**Kick-off: racing quadcopter frame kit**

The national model-flying federation is equipping its clubs for a racing league and will tender for frame kits. We will offer a bare quadcopter frame with its power distribution. Clubs add motors, electronics, camera and battery. Plan for 2,000 kits a year.

**Size and mass**
- 235 mm from motor to motor across the diagonal, for 5 inch propellers.
- With propellers and aerials off, it fits a case slot of 235 x 235 x 65 mm.
- At most 160 g.

**Loads**
- Each motor lifts up to 10 N. A finished craft weighs about 550 g.
- It carries a 190 g battery, 35 mm wide and 30 mm deep, on 16 mm straps, and an action camera of up to 120 g at the nose.

**What it must take**
- 2204 to 2306 motors: M3 holes on the 16 x 19 mm pattern.
- A 12 g flight controller, with holes 30.5 mm square (M3) or 20 mm square (M2), isolated from vibration above 100 Hz.
- A race camera on M2 side screws between faces 29 mm apart, with at least 60 degrees of tilt.
- The receiver's two aerials, held apart, adjustable by hand and clear of the blades, and a video aerial socket with a 1/4-36 thread.
- An XT60 battery plug at 16.8 V, four speed controllers at 20 A peak each, and outputs of 5 V at 2 A and 12 V at 1 A.

**Use**
- Outdoors, on grass and asphalt. Crashes are routine.
- Clubs keep few spares: one stock arm must fit every corner. A pilot changes it at the field with one hand tool, without taking the body apart.

We have routers, mills, lathes, presses, printers and a moulding shop. Regular suppliers cover sheet metal, castings, rubber, foam, springs, circuit boards, coatings and fasteners.

**Design reasoning**

**What the craft asks of its frame**

Four motors at 10 N lift 550 g, so full thrust is 40 / (0.55 x 9.81) = 7.4 g. The battery then presses with 13.8 N, the action camera with 8.7 N and the flight controller with 0.9 N. Crashes load the arms sideways. I take 340 N at a motor as the reference knock.

**Where the propellers leave room**

1. *The motors stand on a square.* With 235 mm across the diagonal they sit 83.1 mm either side of the centreline. A 127 mm propeller comes within 19.6 mm of that line, and the body's outer faces are at 16.5, which leaves 3.1 mm. A longer, narrower rectangle on the same diagonal moves the motors inward, and there are only 3 mm to give.

2. *The battery rides on top.* Slung underneath, a 30 mm pack would need feet some 25 mm taller, and the frame would outgrow its 65 mm slot. On top, 10 mm feet are enough: the lowest part of the body hangs 2 mm above the ground.

**Arms that break alone**

3. *Four separate arms, not one cross-shaped plate.* One plate is lighter by its screws, but a broken arm scraps all of it. The arm is flat, 4 mm thick, and is turned over for two of the corners, so one spare fits everywhere.

4. *Each root has two screws and a dowel.* The screws are only 10.3 mm apart. Alone, they would see 340 N x 84 mm / 10.3 mm = 2.8 kN in the reference knock. A 3 mm dowel near the centreline, 20 mm from the outer screw, brings the worst hole down to 1.6 kN.

5. *The motor seat has three slots.* They run from radius 8 to 9.5 and so take both hole circles. A fourth would leave under 1 mm of edge, so each motor is held by three screws.

**Which sheet**

6. *The frame plates are 3K twill carbon/epoxy, 0/90:* 4 mm for arms and base, 3 for spacer links, 2 for side plates and deck, 1.5 for the other frame plates. At full thrust the arm sees 10 N x 76.5 mm / (13.7 x 4² / 6 mm³) = 21 MPa just outside the base, which phenolic laminate would carry too. But at 7 GPa phenolic would let a motor rise about 4 mm; carbon/epoxy at 55 GPa holds it to about 0.5 mm. The reference knock bends an arm to 340 x 76.5 / (4 x 13.7² / 6) = 208 MPa, more than phenolic normally bears, while carbon/epoxy bears some 500 MPa. A league with routine crashes is hard racing, so every kit has the carbon grade, though its sheet costs more. The damping plate and the board insulator face live copper and are phenolic, which does not conduct.

**Keeping motor vibration out of the controller**

7. *The controller floats on four silicone bands.* Screwed to the base, it would feel every motor. The bands run from fingers on a damping plate to forks on two hook plates. At about 9 N each over 25.5 mm, they give 4 x 9 / 25.5 = 1.4 N/mm. With controller and plate near 15 g that is about 50 Hz, so isolation starts near 70 Hz. Two rubber bumpers stop the plate after 1.9 mm, before it meets the solder joints.

8. *The body hangs on four rubber grommets.* They button into the side plates and slide onto square tabs of the base, so camera and battery are cushioned too.

**A body that locks itself together**

9. *Two side plates stand 29 mm apart on five aluminium standoffs,* as the camera needs. Deck, roof plate and tail plate enter slots between them. Their shoulders measure 29.08 mm against 29 for the standoffs, so the cage screws pinch them and they need no screws of their own.

10. *Camera.* M2 screws run in a short slot and in two arcs of 70 degrees.

11. *Battery.* The deck's ears reach through the side plates and carry strap slots of 17 x 2.5 mm. A 35 mm pack is wider than the body, so the foam pad stands 1.2 mm above the side rails and the pack rests on foam alone.

12. *Aerials.* Two nylon tubes spread 20 degrees to each side from a soft holder that grips the upper tail standoff. Pressed down, they meet the tail plate's edge before the blades.

**Eighty amps in the middle**

13. A 36 mm square power board lies on the base over a 0.5 mm insulator. Its tab carries the XT60 holes and points left between the arms. Four pairs of pads serve the speed controllers. Their 18 AWG leads leave fore and aft through the 3 mm gap that the spacer links hold open between arm roots and hook plates. Those plates conduct, so every kit holds polyimide tape, and the clubs wrap each lead in two layers where it passes between them. At 0.06 mm a layer, a 2.3 mm lead grows to 2.3 + 4 x 0.06 = 2.5 mm and still fits the gap. Wafer heads, 0.8 mm high, keep the board screws clear of the controller's nuts by 1.7 mm. The battery rail has no fuse; pulling the plug is the stop. Behind a 3 A fuse, two step-down converters on the board give 5 V at 2 A and 12 V at 1 A.

**Making 2,000 kits a year**

- Flat plates: routed from sheet, with no tooling to change when an outline changes. Carbon/epoxy is cut under dust extraction, as its dust conducts and harms the lungs. Cutters leave round corners, so tabs and slots have relief circles. The dowel seats are reamed.
- Standoffs: turned from 6061-T6 bar, knurled, tapped and anodised.
- Feet: moulded in EPDM, which stands weather.
- Aerial holder: moulded in TPU in a plain two-plate mould. Loose pins core the rings and sockets.
- Battery pad: die-cut foam. Aerial tubes: sawn PA6 tube. Power board: FR4, etched and reflowed.
- Bought: grommets, bands, bumpers, dowels, press nuts, screws and the polyimide tape, which the model leaves out.

**Assembly**

1. Press four nuts and four dowels into the base, and four nuts into each hook plate. Screw down insulator and board, and stick on the bumpers.
2. Set the arms on their dowels, add spacer links and hook plates, and drive eight screws from below.
3. Hook in the damping plate.
4. Build the right side with grommets, standoffs and aerial holder, and push it onto the base's tabs.
5. Enter the three cross plates, then close with the left side and five screws.
6. Add pad, feet and tubes. Glue every foot with its pockets down.

All frame screws take threadlocker. To change an arm, take out the four screws at that end with a 2 mm key, lift the hook plate, take out the loose spacer link, raise the arm off its dowel and draw it out sideways. The body stays on.

**Check against the brief**

| Target | Verdict |
|---|---|
| 235 mm, 5 inch propellers | met, 3.1 mm to the side plates at rest, about 2 mm with the grommets' give and the play in the arm's holes |
| 235 x 235 x 65 mm slot | met, 208 x 207 x 57 with tubes pulled out |
| 160 g | not shown yet: 63.1 cm³ of carbon/epoxy x 1.55 + 53 g for the rest = 151 g, and only 9 g is left for what the sum leaves out: the parts on the power board, the tape, the controller's thin nuts, and the action camera's seat, strap and pad; these have to be chosen, and a complete kit is to be weighed |
| 10 N a motor | met, 21 MPa where the sheet bears some 500, and a rise of about 0.5 mm |
| Battery, straps, action camera | battery and straps fit, hold in a crash to be tested; the action camera is missed: it has a seat but no fixing of its own and too little room before the battery, and needs a seat further forward, still to be worked out, and a strap round the roof plate, which has 4.7 - 2.5 = 2.2 mm free to the standoff in front and 3.6 mm to the deck behind, and a pad if it is wider than 29 mm, as the seat lies 1 to 2 mm below the side plates' edges; the plate must be crash-tested with a 120 g camera strapped on before release |
| Motor pattern | met, with three screws |
| Controller patterns | met, 3.2 mm holes 30.5 mm square and 2.2 mm holes 20 mm square |
| Isolation above 100 Hz | to be tested; estimated from 70 Hz |
| Camera, 29 mm and 60 degrees | width met; the slots allow 70 degrees, but the lens's room between the nose standoffs is to be tested with each camera |
| Aerials clear of blades | about 3 mm over the tallest motors at rest, which a phenolic arm's 4 mm rise could use up; carbon/epoxy leaves 3 - 0.5 - 0.5 = 2 mm, as the body also sinks up to 0.5 mm on its grommets; to be tested, as the tubes bend |
| Video aerial socket | met, 6.5 mm hole for a 6.35 mm thread |
| 80 A, 5 V and 12 V | to be tested for heat, once the board's tracks, pads, fuse and converters are laid out; the model has only its outline and holes |
| One arm, one tool, body left on | met for the bare arm; its foot is stuck on once the corner is known |

Weak spots:
- Crash strength. In the reference knock the worst root hole sees 1.6 kN and bears about 2.4 kN, by sum alone. Harder knocks will still break arms. Before release, weigh a kit and try the reference knock on an arm and its root.
- Speed controller leads. They are unfused and lie between conducting plates, so a crash that wears through tape and insulation shorts the battery. Pilots must look at the tape whenever they change an arm. That alone doesn't close the matter: wrapped leads must come through crash trials unworn, or the arm roots and hook plates need a thin insulating sheet where the leads pass.
- Action camera. The roof plate leans it back 36 degrees, towards the battery. With the pack as far back as the front strap allows, its top front edge lies 18.7 mm behind the plate's middle and 27.4 mm above it. The back of a 38 mm cube must then stay 27.4 sin 36° - 18.7 cos 36° = 1 mm ahead of the plate's middle. The cube's own middle hangs 19 + 1 - 9 = 11 mm in front of the plate, where a strap and pad alone would not seat it. A seat further forward has to be worked out, with its strap and pad; the model has none of the three.
- A 25 g controller stack sinks about 1.5 mm at full thrust. Its M3 nuts touch the board screws at 1.7 mm, before the bumpers stop the plate at 1.9 mm. The kit must therefore add thin nuts, 1.8 mm high, which leave 4.1 - 1.8 = 2.3 mm if no screw end stands out of them.
- The aerial holder keeps its angle by friction alone, estimated at 0.12 N m. Measure it on moulded holders, new and after weeks on the standoff, and correct the rings' bore if they slip too easily.

design.py (build123d, millimetres) builds the pieces and their assembly, and ends with product, the parts list, where each made piece names the folder of its shop programs. Its other words: bodies: what moves as one, the first standing still; joins: how the copies of a body hold; joints: a tree, each at 0 in the pose drawn; holds_by: the pair that keeps a setting, or hand, or load; flexible: thin and springy; stops: copies that meet at the end of a range; springs: their two ends; order: each copy with the way it comes from, and how far; show: about six seconds of the product at work; part_of: the larger machine; in_place: wound, tied or threaded where it sits; carries: the load of its use; yearly: how many are made in a year; spec: the ratings, loads, sizes and flows of such a product; turn: leaves its place by turning; drives: what moves each axis.

FILE: design.py
"""Carbon fibre racing quadcopter frame, X235, for 5 inch propellers. The nose points to -x."""
from math import asin, atan2, cos, degrees, pi, radians, sin, sqrt

from build123d import *


# Sheets
CARBON = "3K twill T300 carbon/epoxy, 0/90"  # fibres along each piece's x and y
INSULATING = "phenolic laminate"  # black; the two plates that face the power board must not conduct, and are never carbon
THICK, MEDIUM, THIN = 4, 2, 1.5
M3, M3_CLOSE, M3_CLEAR, M2_CLEAR = 3, 3.1, 3.2, 2.2
TAB_PLAY, TAB_LEAD_IN = 0.1, 0.3
SLOT_RELIEF_R, TAB_RELIEF_R = 0.6, 0.8

# Levels above the floor, each the underside of its piece
FOOT_H = 10
ARM_Z = FOOT_H
BASE_Z = ARM_Z - THICK
SPACER_Z = ARM_Z + THICK
SPACER_T = 3
HOOK_Z = SPACER_Z + SPACER_T
DECK_Z = 39.5

# Arm: u runs out along the motor diagonal, w across it, away from the fore-and-aft line
DIAGONAL, ARM_ANGLE = 235, 45  # a true X: 127 mm propellers clear the cage by 3
MOTOR_U = DIAGONAL / 2
MOTOR_BORE = 9
MOTOR_THRUST = 10  # newtons, a 2205 motor with a 5 inch propeller
FULL_THRUST_G = 7.4  # of a finished craft of 550 g
MOTOR_PATTERN = (16, 19)  # 16 x 19 M3 pattern of 2204 to 2306 motors
MOTOR_SLOT_ANGLES = (-45, 45, 135)
ARM_SCREWS = [(33.5, 0), (31, -10)]
SPACER_W = 6.5
FOOT_L, FOOT_W, FOOT_R, FOOT_EDGE_R = 30, 13, 6, 1
FOOT_WALL, FOOT_POCKET_R = 2.5, 3.5  # two pockets in the sole
FOOT_AT = (80.5, -0.7)


def on_arm(u, w, *radius):
    """A place on the rear right arm, as x and y."""
    a = radians(ARM_ANGLE)
    return (u * cos(a) - w * sin(a), u * sin(a) + w * cos(a), *radius)


def along_arm(x, y, *radius):
    """A place on the base, as u and w of the rear right arm."""
    a = radians(ARM_ANGLE)
    return (x * cos(a) + y * sin(a), y * cos(a) - x * sin(a), *radius)


# Each root runs under the hook plate to the fore-and-aft line, where it butts on its neighbour and sits on a dowel.
# Dowel and outer screw stand 20 apart: a side knock of 340 N at the motor puts 1.6 kN on a hole that bears 2.4.
ROOT_X0, ROOT_X1, ROOT_PLAY = 21, 35.5, 0.1
DOWEL_AT, DOWEL_D, DOWEL_L, DOWEL_CHAMFER = (30, 4.5), 3, 8, 0.3  # ISO 2338
DOWEL_SEAT, DOWEL_SLIP = 2.95, 3.05  # pressed into the base, free in the arm
ARM_ROOT = [(41, -9.2, 6), along_arm(ROOT_X1, ROOT_PLAY / 2, 1), along_arm(ROOT_X0, ROOT_PLAY / 2, 1),
            along_arm(ROOT_X0, 16.5, 4), (26.5, 4.5, 2)]  # u, w, radius
ARM_OUTLINE = ARM_ROOT + [(90, 4.5, 52), (109.5, 14.8, 7), (119, 9.8, 5), (128.8, 17.2, 4.5), (134.6, 11.6, 4.5),
                          (126, 0.3, 10), (135, -12, 4.5), (129.3, -17.8, 4.5), (102, -4, 55)]

# Cage mounts
BAY = 29  # camera mounts, 29 apart
MOUNT_X, MOUNT_Z = 48, BASE_Z + THICK / 2
GROMMET_D, GROMMET_FLANGE, GROMMET_EDGE_R = 12, 3, 1.2
GROMMET_NECK_D = 8
GROMMET_L = 2 * GROMMET_FLANGE + MEDIUM
GROMMET_BORE_GRIP, GROMMET_NECK_GRIP, GROMMET_LEAD_IN = 0.4, 0.2, 0.5
MOUNT_TAB = 4
CAGE_TRAVEL = 0.5
SHOULDER_Y = BAY / 2 - GROMMET_FLANGE

# Base plate: the rear right quarter
BASE_END_X, BASE_WAIST_Y = 53, 18
BASE_QUARTER = [(BASE_END_X, SHOULDER_Y, 1), (MOUNT_X + MOUNT_TAB / 2, SHOULDER_Y, 0),
                (MOUNT_X + MOUNT_TAB / 2, SHOULDER_Y + GROMMET_L, 0.8), (MOUNT_X - MOUNT_TAB / 2, SHOULDER_Y + GROMMET_L, 0.8),
                (MOUNT_X - MOUNT_TAB / 2, SHOULDER_Y, 0), (41.5, SHOULDER_Y, 2), on_arm(38.6, -9, 20), on_arm(37.8, 5.5, 1.5),
                (10.5, BASE_WAIST_Y, 4)]
TIE_HOLE, TIE_HOLE_X, TIE_HOLE_Y = 1.6, -42.5, 9.5  # under the camera, for tying its lead down

# Bands, hook plates and damping plate
# Each band pulls about 9 N: the plate is sprung at 1.4 N/mm, and with a 12 g controller swings at 50 Hz and sinks 0.7 at full thrust.
BAND_W, BAND_T = 4, 0.8  # as stretched
BAND_AT_W, BAND_INNER_U, BAND_OUTER_U = 8.7, 21.5, 47
BAND_BITE = 0.3
FORK_W0, FORK_W1 = BAND_AT_W - 2.6, BAND_AT_W + 2.6
NUT_D, NUT_H, NUT_SHANK = 6.3, 1.6, 1.4
NUT_HOLE = 4.2  # the nut's knurl, 4.6 across, cuts into this hole and is drawn at the hole's size
HOOK_HALF = [(34.5, 15, 80), on_arm(45.5, 2.6, 2), on_arm(49.2, 3.2, 1.2), on_arm(49.2, FORK_W0, 1.2),
             on_arm(BAND_OUTER_U, FORK_W0, 0.8), on_arm(BAND_OUTER_U, FORK_W1, 0.8), on_arm(51, FORK_W1, 1),
             on_arm(51, 13.5, 1), on_arm(42, 14.6, 3), on_arm(42, 6, 3), on_arm(29.3, 4.2, 4), on_arm(29.3, -2.5, 4),
             (24.3, 15.5, 4)]
STACK, SMALL_STACK = 30.5, 20  # flight controller patterns, 30.5 x 30.5 M3 and 20 x 20 M2
DAMPER_QUARTER = [(17.3, 10.5, 2), (19.2, 12.7, 3), (19.2, 19.2, 3.5), on_arm(24.3, 2.9, 1), on_arm(24.3, 12.4, 3),
                  on_arm(20, 12.4, 0.6), on_arm(20, 11, 0.6), on_arm(BAND_INNER_U, 11, 0.8), on_arm(BAND_INNER_U, 5, 0.8),
                  on_arm(19.6, 5, 0.8), on_arm(19.6, 7.3, 1)]
DAMPER_APEX, DAMPER_SIDE_WINDOW, DAMPER_END_WINDOW, DAMPER_WINDOW_R = 3.3, 15.3, 13.3, 1.5

# Power board
BOARD, BOARD_T, BOARD_R = 36, 1.6, 3
BOARD_TAB_W, BOARD_TAB_Y, BOARD_TAB_R = 16.5, -35, 1
PLUG_PITCH, PLUG_HOLE, PLUG_Y = 7.2, 4.5, -30.5  # XT60: upright, its 16 x 8.3 housing clears the damping plate by 1.6
INSULATOR_T, INSULATOR_MARGIN = 0.5, 0.5  # fills the whole gap between board and base
BOARD_Z = ARM_Z + INSULATOR_T
BOARD_TOP = BOARD_Z + BOARD_T
# The controller's ordinary M3 nuts or pan heads (2.4 high) hang 1.7 over these heads; a 25 g stack sinks 1.5 at full thrust.
WAFER_HEAD_D, WAFER_HEAD_H, BOARD_SCREW_L = 6, 0.8, 8
# Two bumpers on the board catch the damping plate's side bars above the board's parts and 18 AWG solder joints.
BUMPER_D, BUMPER_TIP_D, BUMPER_H = 5, 4.2, 3
BUMPERS = [(-3.5, 15.3), (3.5, -15.3)]
DAMPER_DROP = HOOK_Z - BOARD_TOP - BUMPER_H

# Side plate: x, z and radius
RAIL_TOP, RAIL_BOTTOM = 43.3, 34.4
DAMPER_LIFT = RAIL_BOTTOM - HOOK_Z - THIN  # as far as a hand can stretch the bands
SIDE_OUTLINE = [(-54.9, 58.6, 3.4), (-46.8, 52.5, 0.8), (-45.8, 52.6, 0.3), (-33.6, RAIL_TOP, 2),
                (50, RAIL_TOP, 20), (61.5, 34.5, 20), (65.3, 22.5, 18), (59.7, 3.8, 3.2),
                (53.5, 3.8, 2), (51, 2, 4), (42, 2, 6), (42, 11.5, 4), (45.2, 14.5, 1.2), (38.5, 27, 25), (30, RAIL_BOTTOM, 1),
                (-34.5, RAIL_BOTTOM, 14), (-43, 23, 25), (-46.2, 14.5, 1.2), (-42, 11.5, 4), (-42, 2, 6), (-51, 2, 4),
                (-53.5, 3.8, 2), (-60, 3.8, 3.2), (-64.3, 19.6, 7), (-74.5, 21.3, 3.3), (-72, 40, 46)]
TAIL_WINDOW = [(36.8, 35.2, 1.5), (55.3, 35.2, 5.5), (57.2, 22, 30), (55.3, 12.7, 2.2), (51, 13.7, 2.2), (45.5, 25, 30)]
NOSE_TOP, NOSE_MID, TAIL_TOP = (-54.3, 54.5), (-70.7, 24.3), (42.5, 39)
LOW_X, LOW_Z = 57.3, 7.2
STANDOFFS = [NOSE_TOP, NOSE_MID, (-LOW_X, LOW_Z), TAIL_TOP, (LOW_X, LOW_Z)]
VENT_W = 2.2
VENTS = [((-55.9, 43.8), 8.7, 95), ((-60.9, 39.2), 8.6, 110), ((-64.6, 33.9), 7.4, 121), ((-66.6, 28.2), 7, 132),
         ((-46.1, 45.2), 11.8, 144), ((60.2, 15.5), 5.5, 75)]  # middle, length, angle
CAMERA_AT, CAMERA_SLOT_L, CAMERA_SLOT_W, CAMERA_SLOT_ANGLE = (-50.2, 29.3), 6.8, 2.4, -25  # M2 side screws
CAMERA_ARC_R, CAMERA_ARC_START, CAMERA_ARC_SPAN = 7.3, 22, 70

# Plates between the side plates: their shoulders are wider than the standoffs are long, so the cage screws pinch them
PINCH = 0.08
CROSS_W = BAY + PINCH
DECK_X0, DECK_X1 = -31.5, 37
EARS_X, EAR_L, EAR_Y, EAR_R = (-16, 20), 25, 21.7, 3.5
STRAP_L, STRAP_W = 17, 2.5
PAD_X, PAD_L, PAD_W, PAD_R = 4.5, 63, 28, 2.5
PAD_T = 3  # firm EVA, 1.2 proud of the rails instead of flush, so that a strapped pack 35 wide bears on foam alone
ROOF_AT, ROOF_ANGLE, ROOF_TAB = (-42.7, 47.1), -36, 9.5
ROOF_L = 18
TAIL_AT, TAIL_ANGLE, TAIL_TAB = (61.3, 24), -77, 5
TAIL_BELOW, TAIL_ARCH_W, TAIL_ARCH_H = TAIL_TAB / 2, 20, 4.2
TAIL_ABOVE = 11  # its top edge is the aerials' stop
SMA_HOLE, SMA_AT = 6.5, 5.7  # for the video aerial's SMA bulkhead socket, 1/4-36

# Standoff
STANDOFF_D, STANDOFF_CHAMFER = 5, 0.3
KNURL_L, KNURL_DEPTH, KNURL_ROUND, KNURL_ALONG = 27, 0.15, 10, 12  # a rolled diamond knurl: diamonds round it and along it
STANDOFF_THREAD, STANDOFF_CORE = 8, 2.5

# Aerial holder: x along the tubes, z across them, origin on its standoff
AERIAL_RISE, AERIAL_SPLAY = 37.5, 20
RING_D, RING_Y, RING_W = 8.2, 7.5, 4.5
RING_END_PLAY = BAY / 2 - RING_Y - RING_W
RING_GRIP, SOCKET_GRIP = 0.15, 0.4  # the rings slip at about 0.12 N m, before a tube kinks at 0.16
BAR_AT, BAR_D = (4.3, -9.5), 5.4
SOCKET_D, SOCKET_L = 6.4, 7.5
SOCKET_MOUTH = (8.2, 5.2, BAR_AT[1])
SOCKET_DEPTH, WIRE_HOLE, LEAD_IN = 6, 1.8, 0.4
TUBE_D, TUBE_WALL, TUBE_L = 3, 0.5, 102
# Pressed down, the tubes lie on the tail plate's inner top edge, and pass 3 or more over the blades of the tallest motors (z = 42).
TAIL_EDGE = Vector(TAIL_AT) + Vector(-TAIL_ABOVE, -THIN / 2).rotate(Axis.Z, TAIL_ANGLE) - Vector(TAIL_TOP)
AERIAL_STOP = degrees(atan2(TAIL_EDGE.Y, TAIL_EDGE.X) + asin((TUBE_D / 2 - BAR_AT[1]) / TAIL_EDGE.length)) - AERIAL_RISE


def rounded(corners):
    """A face through corners (x, y, radius)."""
    with BuildSketch() as face:
        with BuildLine():
            Polyline(*[c[:2] for c in corners], close=True)
        make_face()
        for x, y, radius in corners:
            if radius:
                fillet(face.vertices().sort_by_distance((x, y, 0))[0], radius)
    return face.sketch


def both_sides(half):
    """The corners of one side, and their mirror image across the x axis."""
    return half + [(x, -y, r) for x, y, r in reversed(half)]


def four_sides(quarter):
    return both_sides(quarter + [(-x, y, r) for x, y, r in reversed(quarter)])


def tab_slot(length, thickness):
    """The slot for a tab, with relieved corners."""
    length, width = length + TAB_PLAY, thickness + TAB_PLAY
    inset = SLOT_RELIEF_R * sqrt(2)
    with BuildSketch() as slot:
        Rectangle(length, width)
        with GridLocations(length - inset, width - inset, 2, 2):
            Circle(SLOT_RELIEF_R)
    return slot.sketch


def top_rim(plate):
    """The edges round a plate's upper face."""
    return plate.faces().sort_by(Axis.Z)[-1].outer_wire().edges()


def make_arm():
    with BuildPart() as arm:
        with BuildSketch():
            add(rounded(ARM_OUTLINE))
            with Locations((MOTOR_U, 0)):
                Circle(MOTOR_BORE / 2, mode=Mode.SUBTRACT)
                with Locations(*[Rot(Z=a) * Pos(sum(MOTOR_PATTERN) / 4, 0) for a in MOTOR_SLOT_ANGLES]):
                    SlotCenterToCenter((MOTOR_PATTERN[1] - MOTOR_PATTERN[0]) / 2, M3_CLEAR, mode=Mode.SUBTRACT)
            with Locations(*ARM_SCREWS):
                Circle(M3_CLOSE / 2, mode=Mode.SUBTRACT)
            with Locations(along_arm(*DOWEL_AT)):
                Circle(DOWEL_SLIP / 2, mode=Mode.SUBTRACT)
        extrude(amount=THICK)
    return arm.part


def arm_screw_places(ends=(1, -1)):
    return [(end * x, side * y) for end in ends for side in (1, -1) for x, y in (on_arm(*s) for s in ARM_SCREWS)]


def make_base_plate():
    with BuildPart() as base:
        with BuildSketch():
            add(rounded(four_sides(BASE_QUARTER)))
            for x in (-MOUNT_X, MOUNT_X):
                with Locations((x, 0)), GridLocations(MOUNT_TAB + 2 * TAB_RELIEF_R, 2 * SHOULDER_Y, 2, 2):
                    Circle(TAB_RELIEF_R, mode=Mode.SUBTRACT)
            with GridLocations(STACK, STACK, 2, 2):
                Circle(NUT_HOLE / 2, mode=Mode.SUBTRACT)
            with Locations(*arm_screw_places()):
                Circle(M3_CLOSE / 2, mode=Mode.SUBTRACT)
            with GridLocations(2 * DOWEL_AT[0], 2 * DOWEL_AT[1], 2, 2):
                Circle(DOWEL_SEAT / 2, mode=Mode.SUBTRACT)
            with Locations((TIE_HOLE_X, TIE_HOLE_Y), (TIE_HOLE_X, -TIE_HOLE_Y)):
                Circle(TIE_HOLE / 2, mode=Mode.SUBTRACT)
        extrude(amount=THICK)
    return base.part


def make_spacer_link():
    outer, inner = (Vector(s) for s in ARM_SCREWS)
    with BuildPart() as link:
        with BuildSketch():
            SlotCenterPoint((outer + inner) / 2, outer, SPACER_W)
            with Locations(outer, inner):
                Circle(M3_CLEAR / 2, mode=Mode.SUBTRACT)
        extrude(amount=SPACER_T)
    return link.part


def make_hook_plate():
    with BuildPart() as plate:
        with BuildSketch():
            add(rounded(both_sides(HOOK_HALF)))
            with Locations(*arm_screw_places(ends=(1,))):
                Circle(NUT_HOLE / 2, mode=Mode.SUBTRACT)
        extrude(amount=THIN)
    return plate.part


def make_damping_plate():
    with BuildPart() as plate:
        with BuildSketch():
            add(rounded(four_sides(DAMPER_QUARTER)))
            for start, reach in ((0, DAMPER_END_WINDOW), (90, DAMPER_SIDE_WINDOW)):
                half = reach - DAMPER_APEX
                window = rounded([(x, y, DAMPER_WINDOW_R) for x, y in ((DAMPER_APEX, 0), (reach, -half), (reach, half))])
                with PolarLocations(0, 2, start):
                    add(window, mode=Mode.SUBTRACT)
            with GridLocations(STACK, STACK, 2, 2):
                Circle(M3_CLEAR / 2, mode=Mode.SUBTRACT)
            with GridLocations(SMALL_STACK, SMALL_STACK, 2, 2):
                Circle(M2_CLEAR / 2, mode=Mode.SUBTRACT)
        extrude(amount=THIN)
    return plate.part


def make_side_plate():
    with BuildPart() as plate:
        with BuildSketch():
            add(rounded(SIDE_OUTLINE))
            add(rounded(TAIL_WINDOW), mode=Mode.SUBTRACT)
            with Locations(*STANDOFFS):
                Circle(M3_CLEAR / 2, mode=Mode.SUBTRACT)
            with Locations((-MOUNT_X, MOUNT_Z), (MOUNT_X, MOUNT_Z)):
                Circle(GROMMET_NECK_D / 2, mode=Mode.SUBTRACT)
            for middle, length, angle in VENTS:
                with Locations(middle):
                    SlotOverall(length, VENT_W, rotation=angle, mode=Mode.SUBTRACT)
            with Locations(CAMERA_AT):
                SlotOverall(CAMERA_SLOT_L, CAMERA_SLOT_W, rotation=CAMERA_SLOT_ANGLE, mode=Mode.SUBTRACT)
            for start in (CAMERA_ARC_START, CAMERA_ARC_START + 180):
                with BuildLine(mode=Mode.PRIVATE):
                    arc = CenterArc(CAMERA_AT, CAMERA_ARC_R, start, CAMERA_ARC_SPAN)
                SlotArc(arc, CAMERA_SLOT_W, mode=Mode.SUBTRACT)
            with Locations(*[(x, DECK_Z + MEDIUM / 2) for x in EARS_X]):
                add(tab_slot(EAR_L, MEDIUM), mode=Mode.SUBTRACT)
            for middle, angle, length in ((ROOF_AT, ROOF_ANGLE, ROOF_TAB), (TAIL_AT, TAIL_ANGLE, TAIL_TAB)):
                with Locations(Location(middle, angle)):
                    add(tab_slot(length, THIN), mode=Mode.SUBTRACT)
        extrude(amount=MEDIUM)
    return plate.part


def make_deck():
    with BuildPart() as deck:
        with BuildSketch():
            with Locations(((DECK_X0 + DECK_X1) / 2, 0)):
                RectangleRounded(DECK_X1 - DECK_X0, CROSS_W, 1)
            with Locations(*[(x, 0) for x in EARS_X]):
                RectangleRounded(EAR_L, 2 * EAR_Y, EAR_R)
                with GridLocations(EAR_L + 2 * TAB_RELIEF_R, CROSS_W, 2, 2):
                    Circle(TAB_RELIEF_R, mode=Mode.SUBTRACT)
                with GridLocations(0, BAY + 2 * MEDIUM + STRAP_W, 1, 2):
                    SlotOverall(STRAP_L, STRAP_W, mode=Mode.SUBTRACT)
        extrude(amount=MEDIUM)
        chamfer(top_rim(deck), TAB_LEAD_IN)
    return deck.part


def make_roof_plate():
    with BuildPart() as roof:
        with BuildSketch():
            RectangleRounded(ROOF_L, CROSS_W, 1)
            RectangleRounded(ROOF_TAB, BAY + 2 * MEDIUM, 0.5)
            with GridLocations(ROOF_TAB + 2 * TAB_RELIEF_R, CROSS_W, 2, 2):
                Circle(TAB_RELIEF_R, mode=Mode.SUBTRACT)
        extrude(amount=THIN / 2, both=True)
        chamfer(top_rim(roof), TAB_LEAD_IN)
    return roof.part


def make_tail_plate():
    y, tip = CROSS_W / 2, BAY / 2 + MEDIUM
    half = [(-TAIL_ABOVE, y, 2), (-TAIL_TAB / 2, y, 0), (-TAIL_TAB / 2, tip, 0.5), (TAIL_BELOW, tip, 0.5), (TAIL_BELOW, TAIL_ARCH_W / 2, 8)]
    with BuildPart() as tail:
        with BuildSketch():
            add(rounded(half + [(TAIL_BELOW - TAIL_ARCH_H, 0, 12)] + both_sides(half)[len(half):]))
            with Locations((-TAIL_TAB / 2 - TAB_RELIEF_R, 0)), GridLocations(0, 2 * y, 1, 2):
                Circle(TAB_RELIEF_R, mode=Mode.SUBTRACT)
            with Locations((-SMA_AT, 0)):
                Circle(SMA_HOLE / 2, mode=Mode.SUBTRACT)
        extrude(amount=THIN / 2, both=True)
        chamfer(top_rim(tail), TAB_LEAD_IN)
    return tail.part


def make_standoff():
    """Drilled through, tapped M3 at both ends, and knurled."""
    across, along = pi * STANDOFF_D / KNURL_ROUND, KNURL_L / KNURL_ALONG
    with BuildPart() as diamond:
        with BuildSketch(Plane.YZ.offset(STANDOFF_D / 2 + 0.02)) as rim:
            Polygon(*[(0.45 * across * a, 0.45 * along * b) for a, b in ((1, 0), (0, 1), (-1, 0), (0, -1))], align=None)
        loft([rim.sketch.face(), Vertex(STANDOFF_D / 2 - KNURL_DEPTH, 0, 0)])
    with BuildPart() as standoff:
        Cylinder(STANDOFF_D / 2, BAY)
        chamfer(standoff.edges().filter_by(GeomType.CIRCLE), STANDOFF_CHAMFER)
        Hole(STANDOFF_CORE / 2)
        with Locations(Pos(Z=BAY / 2), Location((0, 0, -BAY / 2), (180, 0, 0))):
            Hole(M3 / 2, STANDOFF_THREAD)
        with Locations(*[Pos(Z=row * along / 2) * Rot(Z=(row + 0.5) * 180 / KNURL_ROUND) for row in range(1 - KNURL_ALONG, KNURL_ALONG)]):
            with PolarLocations(0, KNURL_ROUND):
                add(diamond.part, mode=Mode.SUBTRACT)
    return standoff.part


def make_grommet():
    """A stock grommet, its bore drawn as stretched square by the base's tab."""
    with BuildPart() as grommet:
        Cylinder(GROMMET_D / 2, GROMMET_L)
        fillet(grommet.edges().filter_by(GeomType.CIRCLE), GROMMET_EDGE_R)
        with BuildSketch():
            Circle(GROMMET_D)
            Circle((GROMMET_NECK_D + GROMMET_NECK_GRIP) / 2, mode=Mode.SUBTRACT)
        extrude(amount=MEDIUM / 2, both=True, mode=Mode.SUBTRACT)
        with BuildSketch():
            RectangleRounded(MOUNT_TAB - GROMMET_BORE_GRIP, THICK - GROMMET_BORE_GRIP, 0.3)
        extrude(amount=GROMMET_L, both=True, mode=Mode.SUBTRACT)
        ends = grommet.faces().filter_by(Plane.XY).sort_by(Axis.Z)
        chamfer([edge for end in (ends[0], ends[-1]) for edge in end.inner_wires()[0].edges()], GROMMET_LEAD_IN)
    return grommet.part


def make_foot():
    pocket_l, pocket_w = (FOOT_L - 3 * FOOT_WALL) / 2, FOOT_W - 2 * FOOT_WALL
    with BuildPart() as foot:
        with BuildSketch():
            RectangleRounded(FOOT_L, FOOT_W, FOOT_R)
        extrude(amount=FOOT_H)
        fillet(foot.edges().filter_by(Axis.Z, reverse=True), FOOT_EDGE_R)
        with BuildSketch(), GridLocations(pocket_l + FOOT_WALL, 0, 2, 1):
            RectangleRounded(pocket_l, pocket_w, FOOT_POCKET_R)
        extrude(amount=FOOT_H - FOOT_WALL, mode=Mode.SUBTRACT)
        fillet(foot.edges(Select.LAST).group_by(Axis.Z)[-1], FOOT_EDGE_R)
    return foot.part


def make_battery_pad():
    with BuildPart() as pad:
        with BuildSketch():
            RectangleRounded(PAD_L, PAD_W, PAD_R)
        extrude(amount=PAD_T)
    return pad.part


def socket_plane(side):
    """At a socket's mouth, with z along its tube."""
    x, y, z = SOCKET_MOUTH
    a = radians(AERIAL_SPLAY)
    return Plane((x, side * y, z), x_dir=(0, 0, 1), z_dir=(cos(a), side * sin(a), 0))


def make_aerial_holder():
    reach, seat = Vector(BAR_AT), (TUBE_D - SOCKET_GRIP) / 2
    lean = (RING_D - BAR_D) / 2 / reach.length
    normals = [reach.normalized() * lean + reach.normalized().rotate(Axis.Z, turn) * sqrt(1 - lean ** 2) for turn in (90, -90)]
    with BuildPart() as holder:
        with BuildSketch(Plane.XZ.offset(RING_Y), Plane.XZ.offset(-RING_Y - RING_W)):
            Circle(RING_D / 2)
            Polygon(normals[1] * RING_D / 2, reach + normals[1] * BAR_D / 2, reach + normals[0] * BAR_D / 2, normals[0] * RING_D / 2, align=None)
            Circle((STANDOFF_D - RING_GRIP) / 2, mode=Mode.SUBTRACT)
        extrude(amount=RING_W)
        mouths = holder.edges().filter_by(GeomType.CIRCLE).filter_by(lambda e: abs(2 * e.radius - STANDOFF_D + RING_GRIP) < 0.01)
        chamfer([e for e in mouths if abs(e.center().Y) > RING_Y + 1], LEAD_IN)
        with BuildSketch(Plane.XZ), Locations(BAR_AT):
            Circle(BAR_D / 2)
        extrude(amount=RING_Y + RING_W, both=True)
        with BuildSketch(socket_plane(1), socket_plane(-1)):
            Circle(SOCKET_D / 2)
        extrude(amount=-SOCKET_L)
        for side in (1, -1):
            mouth = socket_plane(side)
            with BuildSketch(Plane(mouth.origin, x_dir=mouth.x_dir, z_dir=-mouth.y_dir)):
                Polygon((0, -SOCKET_L), (WIRE_HOLE / 2, -SOCKET_L), (WIRE_HOLE / 2, -SOCKET_DEPTH), (seat, -SOCKET_DEPTH),
                        (seat, -LEAD_IN), (seat + LEAD_IN, 0), (0, 0), align=None)
            revolve(axis=Axis(mouth.origin, mouth.z_dir), mode=Mode.SUBTRACT)
    return holder.part


def make_aerial_tube():
    with BuildPart() as tube:
        with BuildSketch():
            Circle(TUBE_D / 2)
            Circle(TUBE_D / 2 - TUBE_WALL, mode=Mode.SUBTRACT)
        extrude(amount=TUBE_L)
    return tube.part


def make_power_board():
    edge, tab = BOARD / 2, BOARD_TAB_W / 2
    right = [(tab, BOARD_TAB_Y, BOARD_TAB_R), (tab, -edge, BOARD_TAB_R), (edge, -edge, BOARD_R), (edge, edge, BOARD_R)]
    with BuildPart() as board:
        with BuildSketch():
            add(rounded(right + [(-x, y, r) for x, y, r in reversed(right)]))
            with GridLocations(STACK, STACK, 2, 2):
                Circle(M3_CLEAR / 2, mode=Mode.SUBTRACT)
            with Locations((-PLUG_PITCH / 2, PLUG_Y), (PLUG_PITCH / 2, PLUG_Y)):
                Circle(PLUG_HOLE / 2, mode=Mode.SUBTRACT)
        extrude(amount=BOARD_T)
    return board.part


def make_band():
    """A flat silicone band, stretched over its two hooks."""
    length = BAND_OUTER_U - BAND_INNER_U + THIN - 2 * BAND_BITE
    with BuildPart() as band:
        with BuildSketch(Plane.XZ):
            SlotOverall(length + 2 * BAND_T, THIN + 2 * BAND_T)
            SlotOverall(length, THIN, mode=Mode.SUBTRACT)
        extrude(amount=BAND_W / 2, both=True)
    return band.part


def button_screw(length):
    """ISO 7380, M3."""
    with BuildPart() as screw:
        with BuildSketch(Plane.XZ):
            with BuildLine():
                Polyline((1.15, 1.65), (0, 1.65), (0, -length), (1.15, -length), (M3 / 2, 0.35 - length), (M3 / 2, 0), (2.85, 0), (2.85, 0.25))
                RadiusArc((2.85, 0.25), (1.15, 1.65), -3.2)
            make_face()
        revolve(axis=Axis.Z)
        with BuildSketch(Plane.XY.offset(1.65)):
            RegularPolygon(1, 6, major_radius=False)
        extrude(amount=-1.1, mode=Mode.SUBTRACT)
    return screw.part


def make_arm_screw():
    return button_screw(14)


def make_cage_screw():
    return button_screw(8)


def make_board_screw():
    """M3, with a wafer head; its T6 socket is drawn as a hexagon"""
    with BuildPart() as screw:
        Cylinder(WAFER_HEAD_D / 2, WAFER_HEAD_H, align=(Align.CENTER, Align.CENTER, Align.MIN))
        fillet(screw.edges().sort_by(Axis.Z)[-1], 0.3)
        Cylinder(M3 / 2, BOARD_SCREW_L, align=(Align.CENTER, Align.CENTER, Align.MAX))
        chamfer(screw.edges().sort_by(Axis.Z)[0], 0.35)
        with BuildSketch(Plane.XY.offset(WAFER_HEAD_H)):
            RegularPolygon(0.9, 6)
        extrude(amount=-1.2, mode=Mode.SUBTRACT)
    return screw.part


def make_board_insulator():
    side = BOARD + 2 * INSULATOR_MARGIN
    with BuildPart() as insulator:
        with BuildSketch():
            RectangleRounded(side, side, BOARD_R + INSULATOR_MARGIN)
            with GridLocations(STACK, STACK, 2, 2):
                Circle(M3_CLEAR / 2, mode=Mode.SUBTRACT)
        extrude(amount=INSULATOR_T)
    return insulator.part


def make_bumper():
    """Self-adhesive, with its sticky face at z = 0."""
    with BuildPart() as bumper:
        Cone(BUMPER_TIP_D / 2, BUMPER_D / 2, BUMPER_H, align=(Align.CENTER, Align.CENTER, Align.MAX))
    return bumper.part


def make_dowel():
    with BuildPart() as dowel:
        Cylinder(DOWEL_D / 2, DOWEL_L, align=(Align.CENTER, Align.CENTER, Align.MIN))
        chamfer(dowel.edges().filter_by(GeomType.CIRCLE), DOWEL_CHAMFER)
    return dowel.part


def make_press_nut():
    """M3, with a knurled shank for laminate."""
    with BuildPart() as nut:
        Cylinder(NUT_D / 2, NUT_H, align=(Align.CENTER, Align.CENTER, Align.MIN))
        Cylinder(NUT_HOLE / 2, NUT_SHANK, align=(Align.CENTER, Align.CENTER, Align.MAX))
        rims = nut.edges().filter_by(GeomType.CIRCLE).sort_by(Axis.Z)
        chamfer([rims[0], rims[-1]], 0.25)
        with Locations((0, 0, NUT_H)):
            CounterSinkHole(M3 / 2, 1.7, counter_sink_angle=90)
    return nut.part


def corner_places(z, thickness):
    """Rear right, front left, rear left, front right; the last two lie turned over."""
    return [Pos(Z=z) * Rot(Z=ARM_ANGLE + turn) for turn in (0, 180)] + \
           [Pos(Z=z + thickness) * Rot(Z=turn - ARM_ANGLE) * Rot(X=180) for turn in (0, 180)]


def in_cage(at, y=0, angle=0):
    return Pos(at[0], y, at[1]) * Rot(Y=-angle)


STACK_HOLES = [(end * STACK / 2, side * STACK / 2) for end in (1, -1) for side in (1, -1)]
AERIAL = in_cage(TAIL_TOP, angle=AERIAL_RISE)

if __name__ == "__main__":
    arm, spacer_link, hook_plate, side_plate = make_arm(), make_spacer_link(), make_hook_plate(), make_side_plate()
    standoff, grommet, foot, band, aerial_tube = make_standoff(), make_grommet(), make_foot(), make_band(), make_aerial_tube()
    arm_screw, cage_screw, press_nut = make_arm_screw(), make_cage_screw(), make_press_nut()
    board_screw, bumper, dowel = make_board_screw(), make_bumper(), make_dowel()
    assembly = Compound(children=[
        Pos(Z=BASE_Z) * make_base_plate(),  # Base plate-1
        *[Pos(end * DOWEL_AT[0], side * DOWEL_AT[1], BASE_Z) * dowel for end in (1, -1) for side in (1, -1)],  # Dowel
        *[place * arm for place in corner_places(ARM_Z, THICK)],  # Arm
        *[place * spacer_link for place in corner_places(SPACER_Z, SPACER_T)],  # Spacer link
        *[Pos(Z=HOOK_Z) * Rot(Z=turn) * hook_plate for turn in (0, 180)],  # Hook plate
        *[Pos(x, y, HOOK_Z + THIN) * press_nut for x, y in arm_screw_places()],  # Press nut
        *[Pos(x, y, BASE_Z) * Rot(X=180) * press_nut for x, y in STACK_HOLES],  # Press nut
        *[Pos(x, y, BASE_Z) * Rot(X=180) * arm_screw for x, y in arm_screw_places()],  # Arm screw
        *[Rot(Z=side * ARM_ANGLE + turn) * Pos(FOOT_AT[0], side * FOOT_AT[1]) * foot for side in (1, -1) for turn in (0, 180)],  # Foot
        Pos(Z=ARM_Z) * make_board_insulator(),  # Board insulator-1
        Pos(Z=BOARD_Z) * make_power_board(),  # Power board-1
        *[Pos(x, y, BOARD_TOP) * board_screw for x, y in STACK_HOLES],  # Board screw
        *[Pos(x, y, BOARD_TOP) * Rot(X=180) * bumper for x, y in BUMPERS],  # Bumper
        Pos(Z=HOOK_Z) * make_damping_plate(),  # Damping plate-1
        *[place * Pos((BAND_INNER_U + BAND_OUTER_U) / 2, BAND_AT_W, THIN / 2) * band for place in corner_places(HOOK_Z, THIN)],  # Band
        *[Pos(Y=y) * Rot(X=90) * side_plate for y in (BAY / 2 + MEDIUM, -BAY / 2)],  # Side plate
        *[Pos(x, side * (BAY + MEDIUM) / 2, MOUNT_Z) * Rot(X=90) * grommet for side in (1, -1) for x in (-MOUNT_X, MOUNT_X)],  # Grommet
        *[in_cage(at) * Rot(X=90) * standoff for at in STANDOFFS],  # Standoff
        *[in_cage(at, side * (BAY / 2 + MEDIUM)) * Rot(X=-90 * side) * cage_screw for side in (1, -1) for at in STANDOFFS],  # Cage screw
        Pos(Z=DECK_Z) * make_deck(),  # Deck-1
        Pos(PAD_X, 0, DECK_Z + MEDIUM) * make_battery_pad(),  # Battery pad-1
        in_cage(ROOF_AT, angle=ROOF_ANGLE) * make_roof_plate(),  # Roof plate-1
        in_cage(TAIL_AT, angle=TAIL_ANGLE) * make_tail_plate(),  # Tail plate-1
        AERIAL * make_aerial_holder(),  # Aerial holder-1
        *[AERIAL * socket_plane(side).location * Pos(Z=-SOCKET_DEPTH) * aerial_tube for side in (1, -1)],  # Aerial tube
    ])


def copies(name, first, last):
    return [f"{name}-{n}" for n in range(first, last + 1)]


def carbon(folder, colour="#303033"):
    return {"folder": folder, "material": CARBON, "finish": f"{colour} carbon fibre plastic"}


# The kit has no motors and no cables; the buyer's wires are soldered to the power board.
# Battery rail: XT60 holes, 4 cells, 16.8 V full, 80 A peak, to four pairs of speed controller pads at 20 A each, their poles 2 apart.
# Their 18 AWG leads leave fore and aft, through the 3 mm gap between arm roots and hook plate, wrapped there in the kit's polyimide tape.
# As on all racing craft this rail has no fuse, and pulling the battery's plug is the stop.
# Behind a 3 A fuse, two step-down converters give 5 V at 2 A for the flight controller and 12 V at 1 A for camera and transmitter.
product = {
    "name": "Carbon fibre racing quadcopter frame, X235",
    "yearly": 2000,
    "part_of": "racing quadcopter",
    "pieces": {
        "Base plate": carbon("base_plate"),
        "Arm": carbon("arm", "#48474a"),
        "Spacer link": carbon("spacer_link"),
        "Hook plate": carbon("hook_plate"),
        "Damping plate": {"folder": "damping_plate", "material": INSULATING, "finish": "#262628 plastic"},
        "Board insulator": {"folder": "board_insulator", "material": INSULATING, "finish": "#262628 plastic"},
        "Side plate": carbon("side_plate"),
        "Deck": carbon("deck", "#48474a"),
        "Roof plate": carbon("roof_plate"),
        "Tail plate": carbon("tail_plate"),
        "Standoff": {"folder": "standoff", "material": "aluminium 6061-T6", "finish": "#2c2c2e anodised"},
        "Foot": {"folder": "foot", "material": "rubber EPDM", "finish": "#f0282d rubber"},
        "Battery pad": {"folder": "battery_pad", "material": "foam", "finish": "#262424 foam"},
        "Aerial holder": {"folder": "aerial_holder", "material": "TPU", "finish": "#f0282d plastic"},
        "Aerial tube": {"folder": "aerial_tube", "material": "PA6", "finish": "#f0f0f0 plastic", "flexible": True},
        "Power board": {"folder": "power_board", "material": "FR4", "finish": "#f0b414 plastic"},
        "Grommet": {"bought": "anti-vibration rubber grommet 12 x 8, for an 8 hole in a 2 panel, bore 4", "material": "rubber NR",
                    "finish": "black rubber", "grams": 0.7},
        "Bumper": {"bought": f"FOOT {BUMPER_D}x{BUMPER_H}", "finish": "black rubber"},
        "Dowel": {"bought": f"ISO2338 {DOWEL_D}x{DOWEL_L}", "finish": "blackened steel"},
        "Band": {"bought": "flat silicone rubber band, 10 bore x 5 x 1, 50 Shore A", "material": "silicone", "finish": "#f4f4f4 rubber", "grams": 0.2},
        "Press nut": {"bought": "knurled press nut M3 for laminate, 6.3 x 3", "material": "free-cutting steel 11SMnPb30", "finish": "#e0e2e4 zinc steel", "grams": 0.35,
                      "threads": [{"male": False, "d": M3, "pitch": 0.5, "from": [0, 0, NUT_H], "to": [0, 0, -NUT_SHANK]}]},
        # All screws go in with medium threadlocker, which is not listed as a join
        "Arm screw": {"bought": "ISO7380 M3x14", "finish": "zinc steel"},
        "Cage screw": {"bought": "ISO7380 M3x8", "finish": "blackened steel"},
        "Board screw": {"bought": "wafer head screw M3 x 8, head 6 x 0.8, T6", "material": "bolt steel 23MnB4", "finish": "blackened steel", "grams": 0.5,
                        "threads": [{"male": True, "d": M3, "pitch": 0.5, "from": [0, 0, 0], "to": [0, 0, -BOARD_SCREW_L]}]},
    },
    "bodies": {
        "frame": ["Base plate-1"],
        "cage": [*copies("Side plate", 1, 2), *copies("Standoff", 1, 5), *copies("Cage screw", 1, 10),
                 "Deck-1", "Battery pad-1", "Roof plate-1", "Tail plate-1"],
        "damping plate": ["Damping plate-1"],
        "aerials": ["Aerial holder-1", *copies("Aerial tube", 1, 2)],
    },
    "joins": [
        *[[f"Press nut-{n + 1}", f"Hook plate-{n // 4 + 1}", "press"] for n in range(8)],
        *[[nut, "Base plate-1", "press"] for nut in copies("Press nut", 9, 12)],
        *[[dowel, "Base plate-1", "press"] for dowel in copies("Dowel", 1, 4)],
        *[[bumper, "Power board-1", "glue"] for bumper in copies("Bumper", 1, 2)],
        *[[f"Foot-{n}", f"Arm-{n}", "glue"] for n in range(1, 5)],  # acrylic transfer tape, on primed rubber
        *[[grommet, "Base plate-1", "press"] for grommet in copies("Grommet", 1, 4)],
        *[[tube, "Aerial holder-1", "press"] for tube in copies("Aerial tube", 1, 2)],
        ["Battery pad-1", "Deck-1", "glue"],
    ],
    "joints": [
        # The plate floats and rocks every way on its bands, with no guide; only its rise and fall is a joint
        {"name": "damper float", "type": "slide", "on": "frame", "moves": "damping plate", "at": [0, 0, HOOK_Z], "axis": [0, 0, 1],
         "range": [-DAMPER_DROP, DAMPER_LIFT]},
        # The grommets give about as much every way, and stiffen rather than stop; only rise and fall is a joint
        {"name": "cage float", "type": "slide", "on": "frame", "moves": "cage", "at": [0, 0, MOUNT_Z], "axis": [0, 0, 1],
         "range": [-CAGE_TRAVEL, CAGE_TRAVEL], "holds_by": ["Grommet-1", "Side plate-1"]},
        {"name": "aerials", "type": "turn-slide", "on": "cage", "moves": "aerials", "at": [TAIL_TOP[0], 0, TAIL_TOP[1]], "axis": [0, -1, 0],
         "range": {"turn": [AERIAL_STOP, 143], "slide": [-RING_END_PLAY, RING_END_PLAY]}, "holds_by": ["Aerial holder-1", "Standoff-4"]},
    ],
    "drives": [],  # sold without motors: every axis is sprung or set by hand
    "springs": [{"copy": f"Band-{n + 1}", "from": ["frame", list((place * Pos(BAND_OUTER_U, BAND_AT_W, THIN / 2)).position)],
                 "to": ["damping plate", list((place * Pos(BAND_INNER_U, BAND_AT_W, THIN / 2)).position)]}
                for n, place in enumerate(corner_places(HOOK_Z, THIN))],
    "stops": [
        {"joint": "damper float", "at": -DAMPER_DROP, "between": ["Damping plate-1", "Bumper-1"]},
        {"joint": "damper float", "at": DAMPER_LIFT, "between": ["Damping plate-1", "Side plate-1"]},
        {"joint": "aerials.turn", "at": AERIAL_STOP, "between": ["Aerial tube-1", "Tail plate-1"]},
        {"joint": "aerials.slide", "at": RING_END_PLAY, "between": ["Aerial holder-1", "Side plate-2"]},
        {"joint": "aerials.slide", "at": -RING_END_PLAY, "between": ["Aerial holder-1", "Side plate-1"]},
    ],
    "order": [
        {"put": ["Base plate-1"]},
        {"put": copies("Press nut", 9, 12), "from": [0, 0, -1], "travel": 5},
        {"put": copies("Dowel", 1, 4), "from": [0, 0, 1], "travel": 10},
        {"put": ["Board insulator-1"], "from": [0, 0, 1], "travel": 10},
        {"put": ["Power board-1"], "from": [0, 0, 1], "travel": 10},
        {"put": copies("Board screw", 1, 4), "from": [0, 0, 1], "travel": 15},
        {"put": copies("Bumper", 1, 2), "from": [0, 0, 1], "travel": 10},
        *[{"put": [arm], "from": [0, 0, 1], "travel": 10} for arm in copies("Arm", 1, 4)],
        {"put": copies("Spacer link", 1, 4), "from": [0, 0, 1], "travel": 10},
        *[step for n in (1, 2) for step in (
            {"group": f"hook plate {n}", "steps": [{"put": [f"Hook plate-{n}"]},
                                                   {"put": copies("Press nut", 4 * n - 3, 4 * n), "from": [0, 0, 1], "travel": 5}]},
            {"put": [f"@hook plate {n}"], "from": [0, 0, 1], "travel": 10})],
        {"put": copies("Arm screw", 1, 8), "from": [0, 0, -1], "travel": 18},
        {"put": ["Damping plate-1"], "from": [0, 0, 1], "travel": 10},
        {"put": copies("Band", 1, 4), "in_place": "opened"},  # closed rings, stretched over their hooks by hand
        {"group": "right side", "steps": [
            {"put": ["Side plate-1"]},
            {"put": copies("Grommet", 1, 2), "from": [0, 1, 0], "travel": 10},
            {"put": copies("Standoff", 1, 5), "from": [0, -1, 0], "travel": 10},
            {"put": copies("Cage screw", 1, 5), "from": [0, 1, 0], "travel": 12},
            {"put": ["Aerial holder-1"], "from": [0, -1, 0], "travel": 32}]},
        {"put": ["@right side"], "path": [[0, GROMMET_L + 0.5, 0], [0, 0, 40]]},
        {"put": ["Deck-1", "Roof plate-1", "Tail plate-1"], "from": [0, -1, 0], "travel": 45},
        {"group": "left side", "steps": [
            {"put": ["Side plate-2"]},
            {"put": copies("Grommet", 3, 4), "from": [0, -1, 0], "travel": 10}]},
        {"put": ["@left side"], "path": [[0, -GROMMET_L - 0.5, 0], [0, 0, 70]]},
        {"put": copies("Cage screw", 6, 10), "from": [0, -1, 0], "travel": 12},
        {"put": ["Battery pad-1"], "from": [0, 0, 1], "travel": 20},
        {"put": copies("Foot", 1, 4), "from": [0, 0, -1], "travel": 10},
        *[{"put": [f"Aerial tube-{n}"], "from": list((AERIAL * socket_plane(side).location).z_axis.direction), "travel": 15}
          for n, side in ((1, 1), (2, -1))],
    ],
    "show": [
        {"move": {"aerials.turn": 110}, "seconds": 1.3},
        {"move": {"aerials.turn": 0}, "seconds": 1.3},
        {"move": {"damper float": 9}, "seconds": 0.9},
        *[{"move": {"damper float": swing * DAMPER_DROP, "cage float": swing * CAGE_TRAVEL}, "seconds": 0.4}
          for swing in (-1, 1, -0.7, 0.5, -0.2, 0)],
    ],
    "carries": [{"on": [copy], "newtons": round(grams * 0.0098 * FULL_THRUST_G, 1)}  # battery, action camera, flight controller
                for copy, grams in (("Battery pad-1", 190), ("Roof plate-1", 120), ("Damping plate-1", 12))],
    "spec": {"grams": 151, "volts": 16.8, "mates": [["Damping plate-1", f"holes {STACK}"], ["Damping plate-1", f"holes {SMALL_STACK}"]],
             "loads": [{"on": f"Arm-{n + 1}", "newtons": MOTOR_THRUST, "way": [0, 0, 1], "at": list((place * Pos(MOTOR_U, 0, THICK / 2)).position)}
                       for n, place in enumerate(corner_places(ARM_Z, THICK))]},
}
